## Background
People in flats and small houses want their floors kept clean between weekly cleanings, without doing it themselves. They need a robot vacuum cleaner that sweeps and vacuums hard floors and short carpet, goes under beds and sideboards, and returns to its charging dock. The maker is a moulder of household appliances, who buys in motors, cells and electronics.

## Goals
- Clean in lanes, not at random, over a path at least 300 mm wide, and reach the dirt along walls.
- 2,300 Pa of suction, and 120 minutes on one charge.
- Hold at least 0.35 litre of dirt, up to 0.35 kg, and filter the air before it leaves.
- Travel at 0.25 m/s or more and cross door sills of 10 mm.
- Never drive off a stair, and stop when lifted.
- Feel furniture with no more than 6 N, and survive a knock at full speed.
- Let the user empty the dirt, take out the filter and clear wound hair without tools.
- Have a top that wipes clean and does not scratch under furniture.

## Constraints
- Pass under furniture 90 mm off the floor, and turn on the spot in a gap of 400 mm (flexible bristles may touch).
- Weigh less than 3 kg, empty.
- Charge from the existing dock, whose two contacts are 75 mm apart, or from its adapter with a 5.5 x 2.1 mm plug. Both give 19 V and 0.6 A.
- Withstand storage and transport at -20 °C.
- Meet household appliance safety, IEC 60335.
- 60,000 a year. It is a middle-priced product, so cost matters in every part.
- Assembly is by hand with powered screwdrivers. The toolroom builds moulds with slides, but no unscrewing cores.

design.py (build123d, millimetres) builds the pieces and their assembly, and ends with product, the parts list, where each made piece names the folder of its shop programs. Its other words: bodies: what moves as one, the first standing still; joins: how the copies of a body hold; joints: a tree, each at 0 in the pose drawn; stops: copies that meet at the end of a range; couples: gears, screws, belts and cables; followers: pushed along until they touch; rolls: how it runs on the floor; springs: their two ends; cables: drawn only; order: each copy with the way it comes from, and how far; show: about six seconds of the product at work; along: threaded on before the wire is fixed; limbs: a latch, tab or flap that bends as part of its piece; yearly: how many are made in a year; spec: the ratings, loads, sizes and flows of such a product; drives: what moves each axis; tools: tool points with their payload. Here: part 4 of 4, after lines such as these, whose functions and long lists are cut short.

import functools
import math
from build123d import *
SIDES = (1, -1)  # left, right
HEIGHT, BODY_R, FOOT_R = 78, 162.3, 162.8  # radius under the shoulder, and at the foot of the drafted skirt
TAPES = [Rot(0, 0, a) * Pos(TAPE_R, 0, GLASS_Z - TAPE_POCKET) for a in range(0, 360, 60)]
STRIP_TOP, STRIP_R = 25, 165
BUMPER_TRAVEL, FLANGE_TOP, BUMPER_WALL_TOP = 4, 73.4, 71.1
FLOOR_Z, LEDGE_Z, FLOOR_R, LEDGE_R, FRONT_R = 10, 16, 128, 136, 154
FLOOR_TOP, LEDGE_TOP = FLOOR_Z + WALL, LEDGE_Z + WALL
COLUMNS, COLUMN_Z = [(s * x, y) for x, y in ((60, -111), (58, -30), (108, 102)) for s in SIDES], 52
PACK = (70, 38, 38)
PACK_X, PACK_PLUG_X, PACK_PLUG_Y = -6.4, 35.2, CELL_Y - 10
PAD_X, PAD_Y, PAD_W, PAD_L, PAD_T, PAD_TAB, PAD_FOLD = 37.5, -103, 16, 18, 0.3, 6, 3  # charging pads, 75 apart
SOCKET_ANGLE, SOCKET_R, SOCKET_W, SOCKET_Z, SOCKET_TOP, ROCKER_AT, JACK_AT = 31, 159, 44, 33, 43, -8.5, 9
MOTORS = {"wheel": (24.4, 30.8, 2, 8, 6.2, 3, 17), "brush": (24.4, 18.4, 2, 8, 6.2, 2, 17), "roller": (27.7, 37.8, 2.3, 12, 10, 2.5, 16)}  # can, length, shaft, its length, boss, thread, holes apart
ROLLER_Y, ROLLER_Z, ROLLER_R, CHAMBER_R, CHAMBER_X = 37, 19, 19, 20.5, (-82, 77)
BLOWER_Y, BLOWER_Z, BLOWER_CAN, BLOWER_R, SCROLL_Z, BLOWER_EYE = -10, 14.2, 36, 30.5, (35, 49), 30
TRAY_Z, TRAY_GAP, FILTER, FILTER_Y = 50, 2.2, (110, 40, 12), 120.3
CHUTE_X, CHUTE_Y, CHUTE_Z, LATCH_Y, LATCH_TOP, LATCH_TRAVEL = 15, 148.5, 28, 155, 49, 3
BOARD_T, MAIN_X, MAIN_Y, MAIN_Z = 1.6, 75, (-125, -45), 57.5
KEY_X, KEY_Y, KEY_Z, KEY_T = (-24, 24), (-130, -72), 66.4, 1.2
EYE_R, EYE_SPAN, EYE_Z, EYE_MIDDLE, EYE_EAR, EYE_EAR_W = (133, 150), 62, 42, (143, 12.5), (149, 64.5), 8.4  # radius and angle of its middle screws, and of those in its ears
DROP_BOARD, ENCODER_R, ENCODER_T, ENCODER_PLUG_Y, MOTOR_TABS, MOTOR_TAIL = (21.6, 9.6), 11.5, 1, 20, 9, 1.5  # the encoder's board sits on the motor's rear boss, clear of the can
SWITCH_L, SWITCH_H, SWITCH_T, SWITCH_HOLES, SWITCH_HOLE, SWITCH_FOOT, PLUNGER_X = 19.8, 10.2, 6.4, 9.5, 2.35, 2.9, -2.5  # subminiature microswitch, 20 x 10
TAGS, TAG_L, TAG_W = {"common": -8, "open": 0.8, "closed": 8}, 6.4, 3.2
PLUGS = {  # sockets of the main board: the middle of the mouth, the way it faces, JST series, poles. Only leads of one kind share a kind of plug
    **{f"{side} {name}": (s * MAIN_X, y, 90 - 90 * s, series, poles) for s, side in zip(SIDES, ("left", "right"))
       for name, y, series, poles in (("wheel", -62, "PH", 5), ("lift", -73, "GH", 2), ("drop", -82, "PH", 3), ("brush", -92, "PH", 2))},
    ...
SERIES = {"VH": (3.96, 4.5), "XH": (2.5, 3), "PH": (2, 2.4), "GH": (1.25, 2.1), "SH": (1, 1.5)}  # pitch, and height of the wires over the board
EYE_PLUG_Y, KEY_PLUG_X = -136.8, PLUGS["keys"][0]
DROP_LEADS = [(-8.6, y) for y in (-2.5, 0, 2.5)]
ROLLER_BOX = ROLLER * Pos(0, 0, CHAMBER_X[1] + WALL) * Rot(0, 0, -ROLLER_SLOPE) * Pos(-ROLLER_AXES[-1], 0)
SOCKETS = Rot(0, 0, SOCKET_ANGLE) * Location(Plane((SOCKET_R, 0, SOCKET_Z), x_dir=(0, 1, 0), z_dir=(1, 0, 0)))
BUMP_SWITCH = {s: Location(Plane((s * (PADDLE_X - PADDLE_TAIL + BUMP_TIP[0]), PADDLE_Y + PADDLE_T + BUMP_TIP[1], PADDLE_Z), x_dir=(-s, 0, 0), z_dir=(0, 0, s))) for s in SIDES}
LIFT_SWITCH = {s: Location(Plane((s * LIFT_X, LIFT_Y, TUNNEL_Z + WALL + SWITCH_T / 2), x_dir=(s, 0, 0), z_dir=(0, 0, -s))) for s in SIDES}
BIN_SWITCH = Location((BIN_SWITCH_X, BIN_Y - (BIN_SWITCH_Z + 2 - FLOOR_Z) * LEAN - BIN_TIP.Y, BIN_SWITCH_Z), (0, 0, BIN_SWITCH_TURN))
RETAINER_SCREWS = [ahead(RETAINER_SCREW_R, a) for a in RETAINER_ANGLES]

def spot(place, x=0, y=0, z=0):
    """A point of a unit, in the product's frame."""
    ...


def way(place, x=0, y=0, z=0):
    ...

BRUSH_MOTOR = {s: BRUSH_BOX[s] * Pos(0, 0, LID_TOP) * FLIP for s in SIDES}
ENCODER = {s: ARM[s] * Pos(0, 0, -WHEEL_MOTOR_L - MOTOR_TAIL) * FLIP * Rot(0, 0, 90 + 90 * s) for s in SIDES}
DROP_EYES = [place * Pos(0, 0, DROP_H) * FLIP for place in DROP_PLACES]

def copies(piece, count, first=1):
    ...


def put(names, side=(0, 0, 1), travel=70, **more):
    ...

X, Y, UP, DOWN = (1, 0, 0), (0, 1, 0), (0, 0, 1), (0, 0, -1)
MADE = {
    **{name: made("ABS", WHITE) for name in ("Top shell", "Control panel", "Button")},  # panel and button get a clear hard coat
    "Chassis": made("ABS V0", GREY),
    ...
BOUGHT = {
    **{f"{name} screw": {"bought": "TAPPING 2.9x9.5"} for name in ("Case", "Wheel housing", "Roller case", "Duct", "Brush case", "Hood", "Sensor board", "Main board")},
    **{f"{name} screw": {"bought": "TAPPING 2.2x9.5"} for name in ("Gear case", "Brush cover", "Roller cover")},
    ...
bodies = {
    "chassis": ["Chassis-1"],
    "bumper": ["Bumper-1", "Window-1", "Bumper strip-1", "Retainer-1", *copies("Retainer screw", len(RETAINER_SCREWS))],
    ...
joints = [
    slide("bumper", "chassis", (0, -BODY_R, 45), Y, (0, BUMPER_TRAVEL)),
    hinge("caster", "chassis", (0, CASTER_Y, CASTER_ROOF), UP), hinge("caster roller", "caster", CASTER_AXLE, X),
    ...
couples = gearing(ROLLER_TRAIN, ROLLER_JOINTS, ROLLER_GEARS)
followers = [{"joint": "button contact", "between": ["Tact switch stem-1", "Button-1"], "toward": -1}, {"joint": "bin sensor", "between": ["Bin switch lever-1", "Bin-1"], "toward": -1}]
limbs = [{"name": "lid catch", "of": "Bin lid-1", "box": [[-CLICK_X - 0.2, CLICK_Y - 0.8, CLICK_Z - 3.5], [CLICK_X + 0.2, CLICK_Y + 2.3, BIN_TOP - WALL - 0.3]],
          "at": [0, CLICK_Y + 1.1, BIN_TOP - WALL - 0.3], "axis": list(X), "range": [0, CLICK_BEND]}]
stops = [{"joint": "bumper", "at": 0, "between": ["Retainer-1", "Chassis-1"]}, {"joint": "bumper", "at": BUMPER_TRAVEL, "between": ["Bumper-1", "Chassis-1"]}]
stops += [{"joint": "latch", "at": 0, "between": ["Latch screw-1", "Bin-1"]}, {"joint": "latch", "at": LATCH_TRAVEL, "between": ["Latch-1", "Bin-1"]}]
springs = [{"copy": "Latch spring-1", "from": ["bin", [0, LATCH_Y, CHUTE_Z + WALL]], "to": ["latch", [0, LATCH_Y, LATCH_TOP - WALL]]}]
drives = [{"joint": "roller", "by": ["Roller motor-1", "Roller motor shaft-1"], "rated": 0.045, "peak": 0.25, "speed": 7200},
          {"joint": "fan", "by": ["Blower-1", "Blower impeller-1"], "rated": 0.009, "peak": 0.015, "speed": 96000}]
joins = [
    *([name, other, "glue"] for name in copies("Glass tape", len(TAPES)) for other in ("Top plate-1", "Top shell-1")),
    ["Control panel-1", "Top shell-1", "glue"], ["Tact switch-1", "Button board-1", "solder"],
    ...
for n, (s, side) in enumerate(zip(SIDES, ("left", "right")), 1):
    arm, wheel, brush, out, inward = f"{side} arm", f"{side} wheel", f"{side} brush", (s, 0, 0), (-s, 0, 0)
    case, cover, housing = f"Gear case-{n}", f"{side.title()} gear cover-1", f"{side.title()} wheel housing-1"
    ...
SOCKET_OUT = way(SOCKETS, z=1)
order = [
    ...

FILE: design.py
    put("Chassis-1"), put(copies("Charging pad", 2), DOWN, 10), put([f"@drop sensor {k}" for k in (1, 2, 3)]), put(copies("Drop sensor screw", 3)),
    put("@caster unit", DOWN, 50), put("Caster screw-1"), put("@sockets"),
    *(put([f"Microswitch-{k}", f"Microswitch lever-{k}"]) for k in (1, 2)), put(copies("Switch screw", 2)),
    put(["@left wheel unit", "@right wheel unit"]), put(["@left housing", "@right housing"]), put(copies("Wheel housing screw", 6)),
    put(copies("Suspension spring", 2)),  # hooked into the lug's eye, then drawn over the housing's tooth
    put(["@left brush drive", "@right brush drive"]), put(copies("Brush case screw", 4)), put("@roller unit"), put(copies("Hood screw", 4)),
    put(["Bin switch-1", "Bin switch lever-1"]), put("Switch screw-5"),
    put("Blower pad-1"), put(["Blower-1", "Blower impeller-1"]), put("@fan duct"), put(copies("Duct screw", 4)),
    put(["@left sprung paddle", "@right sprung paddle"]), put(copies("Paddle screw", 2)),
    put("Sensor board-1"), put("Sensor shroud-1"), put(copies("Sensor board screw", 4)), put("Main board-1"), put(copies("Main board screw", 4)),
    put("@dust bin", Y, 100),
    put("@top"), put(copies("Case screw", len(COLUMNS)), DOWN, 50),
    put("@front bumper", (0, -1, 0), 160), put("Retainer-1", DOWN, 15), put(copies("Retainer screw", len(RETAINER_SCREWS)), DOWN, 15),
    put(copies("Glass tape", len(TAPES)), UP, 10), put("Top plate-1", UP, 10),
    put("Battery pack-1", DOWN, 50), put("Battery door-1", DOWN, 10), put(copies("Door screw", 2), DOWN, 15),
    {"put": ["@brush roller"], "path": [[-6, 0, 0], [0, 0, -40]]}, put("@guard", DOWN, 20),
    put(["@left side brush", "@right side brush"], DOWN, 15),  # the squares drive the brushes, and their barbs keep them on
]


RED, DARK, *SIGNAL = (f"{colour} plastic" for colour in ("red", "black", "yellow", "blue", "white", "green"))


def harness(plug, d, points, ends, heading, body="chassis", detour=(), level=False, gap=0.3):
    """The wires of one socket of the main board, side by side by way of the points, each to its terminal; the last one makes the detour first."""
    x, y, facing, series, poles = PLUGS[plug]
    pitch, height = SERIES[series]
    mouth = Location((x, y, MAIN_Z + BOARD_T + height), (0, 0, facing))
    path = [*(Vector(p) for p in (spot(mouth), *points)), sum(map(Vector, ends), Vector()) / poles]
    across = [Vector(way(mouth, y=1))]
    for before, after in zip(path, path[2:]):
        run = (after - before).normalized()
        across.append((Vector(UP).cross(run) if level else across[-1] - run * across[-1].dot(run)).normalized())
    wires = []
    for k, end in enumerate(sorted(ends, key=lambda end: across[-1].dot(Vector(end)))):
        offset = k - (poles - 1) / 2
        middle = [["chassis", spot(Pos(p + side * offset * (d + gap)))] for p, side in zip(path[1:-1], across[1:])]
        middle += [["chassis", list(p)] for p in detour if end == ends[-1]]
        wires.append({"d": d, "finish": [RED, DARK, *SIGNAL * 3][k], "through": [["chassis", spot(mouth, y=offset * pitch), way(mouth, x=1)], *middle, [body, list(end), list(heading)]]})
    return wires


def sided(s, *points):
    return [(s * x, y, z) for x, y, z in points]


def row(poles, pitch, x, y, z):
    return [(x + (k - (poles - 1) / 2) * pitch, y, z) for k in range(poles)]


def legs(switch, contact="open"):
    """On top of the common tag, and of the normally open or closed one."""
    return [spot(Pos(0, 0, TAG_W / 2) * switch, TAGS[tag], 2.2 - SWITCH_FOOT - TAG_L) for tag in ("common", contact)]


def pack_lead(dy):
    """Down in a loop beside the pack and up to its plug, long enough to take the pack out first."""
    middle, r = PACK_PLUG_Y + 11.5, 11.5 - dy
    loop = [(PACK_PLUG_X - 1.5, middle + r, 35), *((PACK_PLUG_X, middle + r * math.cos(a), 29.5 - r * math.sin(a)) for a in map(math.radians, range(0, 181, 30))), (PACK_PLUG_X, middle - r, 38)]
    return [["chassis", [PACK_X + PACK[0] / 2, middle + r, 40.5], [0.7, 0, -0.7]], *(["chassis", spot(Pos(p))] for p in loop), ["chassis", [PACK_PLUG_X, middle - r, MAIN_Z - 11], [0, 0, 1]]]


def tabs(place, kind):
    return [spot(place, s * MOTOR_TABS, 0, -MOTORS[kind][1] - 1.8) for s in SIDES]


# Rails: the pack gives 14.8 V (16.8 full), 3 A with all drives at full power and 7.7 A with all stalled, through 18 AWG leads, a 10 A plug, an 8 A fuse and a 45 A MOSFET to VM.
#   The dock ("pads") or the adapter ("socket") gives 19 V, 0.6 A, through a diode each to VIN. From it a charger chip gives the pack 0.51 A and 16.8 V at most, and a trickle to a flat one,
#   without the controller; the pack's thermistor comes with its lead. A step-down converter makes 3.3 V, 0.6 A from VM or VIN, whichever is higher.
# Wheel motors: a DRV8870 bridge each, which limits them to 0.53 A and so the wheel to 0.45 N m; their Hall encoders: timer inputs; both by the five cores of "left wheel" and "right wheel".
# Side-brush motors, 0.4 A stalled ("left brush", "right brush") and roller motor, 0.9 A running and 4.3 A stalled ("roller": a 10 A plug, behind a resettable fuse): a low-side MOSFET
#   with a freewheel diode each, and a shunt by which the controller stops a jammed one. All brushed motors are pulsed down to 12 V.
# Blower, 1.5 A: its own driver, on VM, with speed input and tacho ("blower").
# Bump, lift and bin switches, which open on a knock, when a wheel hangs and when the bin is out: inputs with pull-ups ("left bump", "right bump", "left lift", "right lift", "bin").
# Drop sensors: pulsed emitters and analogue inputs ("left drop", "right drop", "front drop"); only the difference between lit and dark counts as floor, so daylight or a broken lead stops the robot.
# Obstacle sensors and beacon receivers: "sensors". Button and lamps: "keys".
# Gyroscope, for heading: a chip on the main board, on 3.3 V.
# The power switch ("switch") works the gate of that MOSFET; it cuts VM, and with it all drives. The wires end in crimped JST plugs, which are left off
cables = [
    *({"d": d, "finish": finish, "through": pack_lead(k * SERIES["VH"][0])} for k, d, finish in ((1, 2, RED), (0, 1.4, SIGNAL[0]), (-1, 2, DARK))),
    *harness("switch", 1, [(42, -25, 66), (54, 0, 67.5), (72, 27, 65), (92, 50, 54), (110, 60, 44)], [spot(SOCKETS, ROCKER_AT + x, 1.4, -14) for x in (0, 5)], (0.7, 0.45, -0.55)),
    *harness("socket", 1.1, [(50, -27, 65), (60, -4, 68), (76, 22, 68.5), (92, 49, 59), (103, 66, 47), (112, 77.5, 36)], [spot(SOCKETS, JACK_AT + x, 0, -13) for x in (-2, 2)], SOCKET_OUT),
    *harness("roller", 1.8, [(33, -28, 62), (35, -17, 56.5)], tabs(ROLLER_BOX, "roller"), (0.4, 0.8, -0.4)),
    *harness("blower", 1.1, [(-39, -31, 58), (-43, -20, 46), (-36, -12, 33)], [(-math.sqrt(BLOWER_CAN ** 2 / 4 - y * y), BLOWER_Y + y, 30.5) for y in (-2.4, -0.8, 0.8, 2.4)], X),
    *harness("bin", 1, [(-50, -20, 61), (-70, 10, 60), (-82, 38, 56)], legs(BIN_SWITCH), (0, 0.5, -0.85), level=True, gap=1.4),
    *harness("sensors", 0.9, [], row(11, 1.25, 0, EYE_PLUG_Y, EYE_Z + BOARD_T + 4.2), DOWN),
    *harness("keys", 0.7, [(23, -132, 60.8), (35, -132.5, 62.5), (43, -120, 66), (46, -100, 68), (46.5, -84, 69), (44, -78, 69.5), (38, -75.5, 69.5), (32, -78, 69.5),
                      (29.5, -84, 70), (30.5, -105, 70), (31.5, -128, 70), (29.5, -136, 69.5), (22, -137.5, 69.2)],  # a loop, long enough to lift the top and unplug it
             row(7, 1, KEY_PLUG_X, KEY_Y[0], KEY_Z + KEY_T + 1.5), Y, level=True),
    *harness("front drop", 0.9, [(-19.5, -131.5, 56), (-17, -127.5, 47), (-14, -130, 39)], [spot(DROP_EYES[0], *p) for p in DROP_LEADS], (0.3, -0.4, -0.9)),
    *harness("pads", 1.1, [(-34, -131, 55), (-34, -124, 48.5), (-33, -106, 44)], [(-s * PAD_X, PAD_Y + 7.5, FLOOR_TOP + PAD_T) for s in SIDES], DOWN, detour=[(0, -96, 42), (30, -95.5, 34)], gap=0.9),
]

for n, (s, side) in enumerate(zip(SIDES, ("left", "right")), 1):
    cables += [
        *harness(f"{side} wheel", 1, sided(s, (86, -61.5, 63.5), (94, -55, 66.5), (92, -45, 66.5), (87, -40, 61)),  # a loop, for the 9 mm that the socket swings
                 [spot(ENCODER[s], *p) for p in row(5, SERIES["PH"][0], 0, ENCODER_PLUG_Y, ENCODER_T + SERIES["PH"][1])], DOWN, f"{side} arm"),
        *harness(f"{side} lift", 1, sided(s, (96, -66, 60), (114, -48, 60), (123, -33, 64)), legs(LIFT_SWITCH[s], "closed"), (0, 0.6, -0.8), level=True, gap=1.4),
        *harness(f"{side} drop", 0.9, sided(s, (91, -79.5, 60), (104, -71, 50), (109, -66.5, 39)), [spot(DROP_EYES[n], *p) for p in DROP_LEADS], DOWN),
        *harness(f"{side} bump", 1, sided(s, (47.5, -132, 55.5), (46, -122, 45)), legs(BUMP_SWITCH[s]), DOWN),
        *harness(f"{side} brush", 1, sided(s, (84, -93.5, 61), (88.5, -89, 57.8), (84, -84.5, 55)), tabs(BRUSH_MOTOR[s], "brush"), (-s, -0.5, 0), detour=sided(s, (66, -83, 54.4))),
    ]

product = {
    "name": "Robot vacuum cleaner with two side brushes, a brush roller and a rear bin",
    "yearly": 60000,
    "pieces": {**{name: {"folder": name.lower().replace(" ", "_"), **piece} for name, piece in MADE.items()}, **BOUGHT},
    "bodies": bodies, "joins": joins, "joints": joints, "stops": stops, "couples": couples, "followers": followers, "limbs": limbs, "springs": springs, "drives": drives, "cables": cables, "order": order,
    "rolls": {"along": [0, -1, 0], "wheels": [["left wheel", "Tyre-1"], ["right wheel", "Tyre-2"], ["caster roller", "Caster roller-1"]]},
    "tools": [{"on": "Bin-1", "at": [0, FILTER_Y, 30], "payload_kg": 0.35}],
    "show": [
        {"move": {"button": 0.25}, "seconds": 0.3}, {"move": {"button": 0}, "seconds": 0.3},
        {"move": {"roll": 300, "left brush": 1080, "right brush": 1080, "roller": 2880, "fan": 7200, "flap": 60}, "seconds": 2.4, "steady": True},
        {"move": {"bumper": BUMPER_TRAVEL, "roll": 304, "left brush": 1200, "right brush": 1200, "roller": 3240, "fan": 7920}, "seconds": 0.3, "steady": True},
        {"move": {"bumper": 0, "roll": 150, "left brush": 1800, "right brush": 1800, "roller": 4680, "fan": 11520}, "seconds": 1.4, "steady": True},
        {"move": {"flap": 0, "latch": LATCH_TRAVEL}, "seconds": 0.4}, {"move": {"bin": 110}, "seconds": 1},
    ],
    "spec": {"size": [2 * STRIP_R, None, HEIGHT], "grams": 2500, "volts": 14.8, "watts": 19, "run_hours": 2,  # the mass is an estimate
             "flows": [{"of": "air", "bar": 0.023, "in": [0, ROLLER_Y - 15, FLOOR_Z], "out": [-44, BLOWER_Y + 20, 42], "open": {"flap": 60}, "bore": 6}]},
}
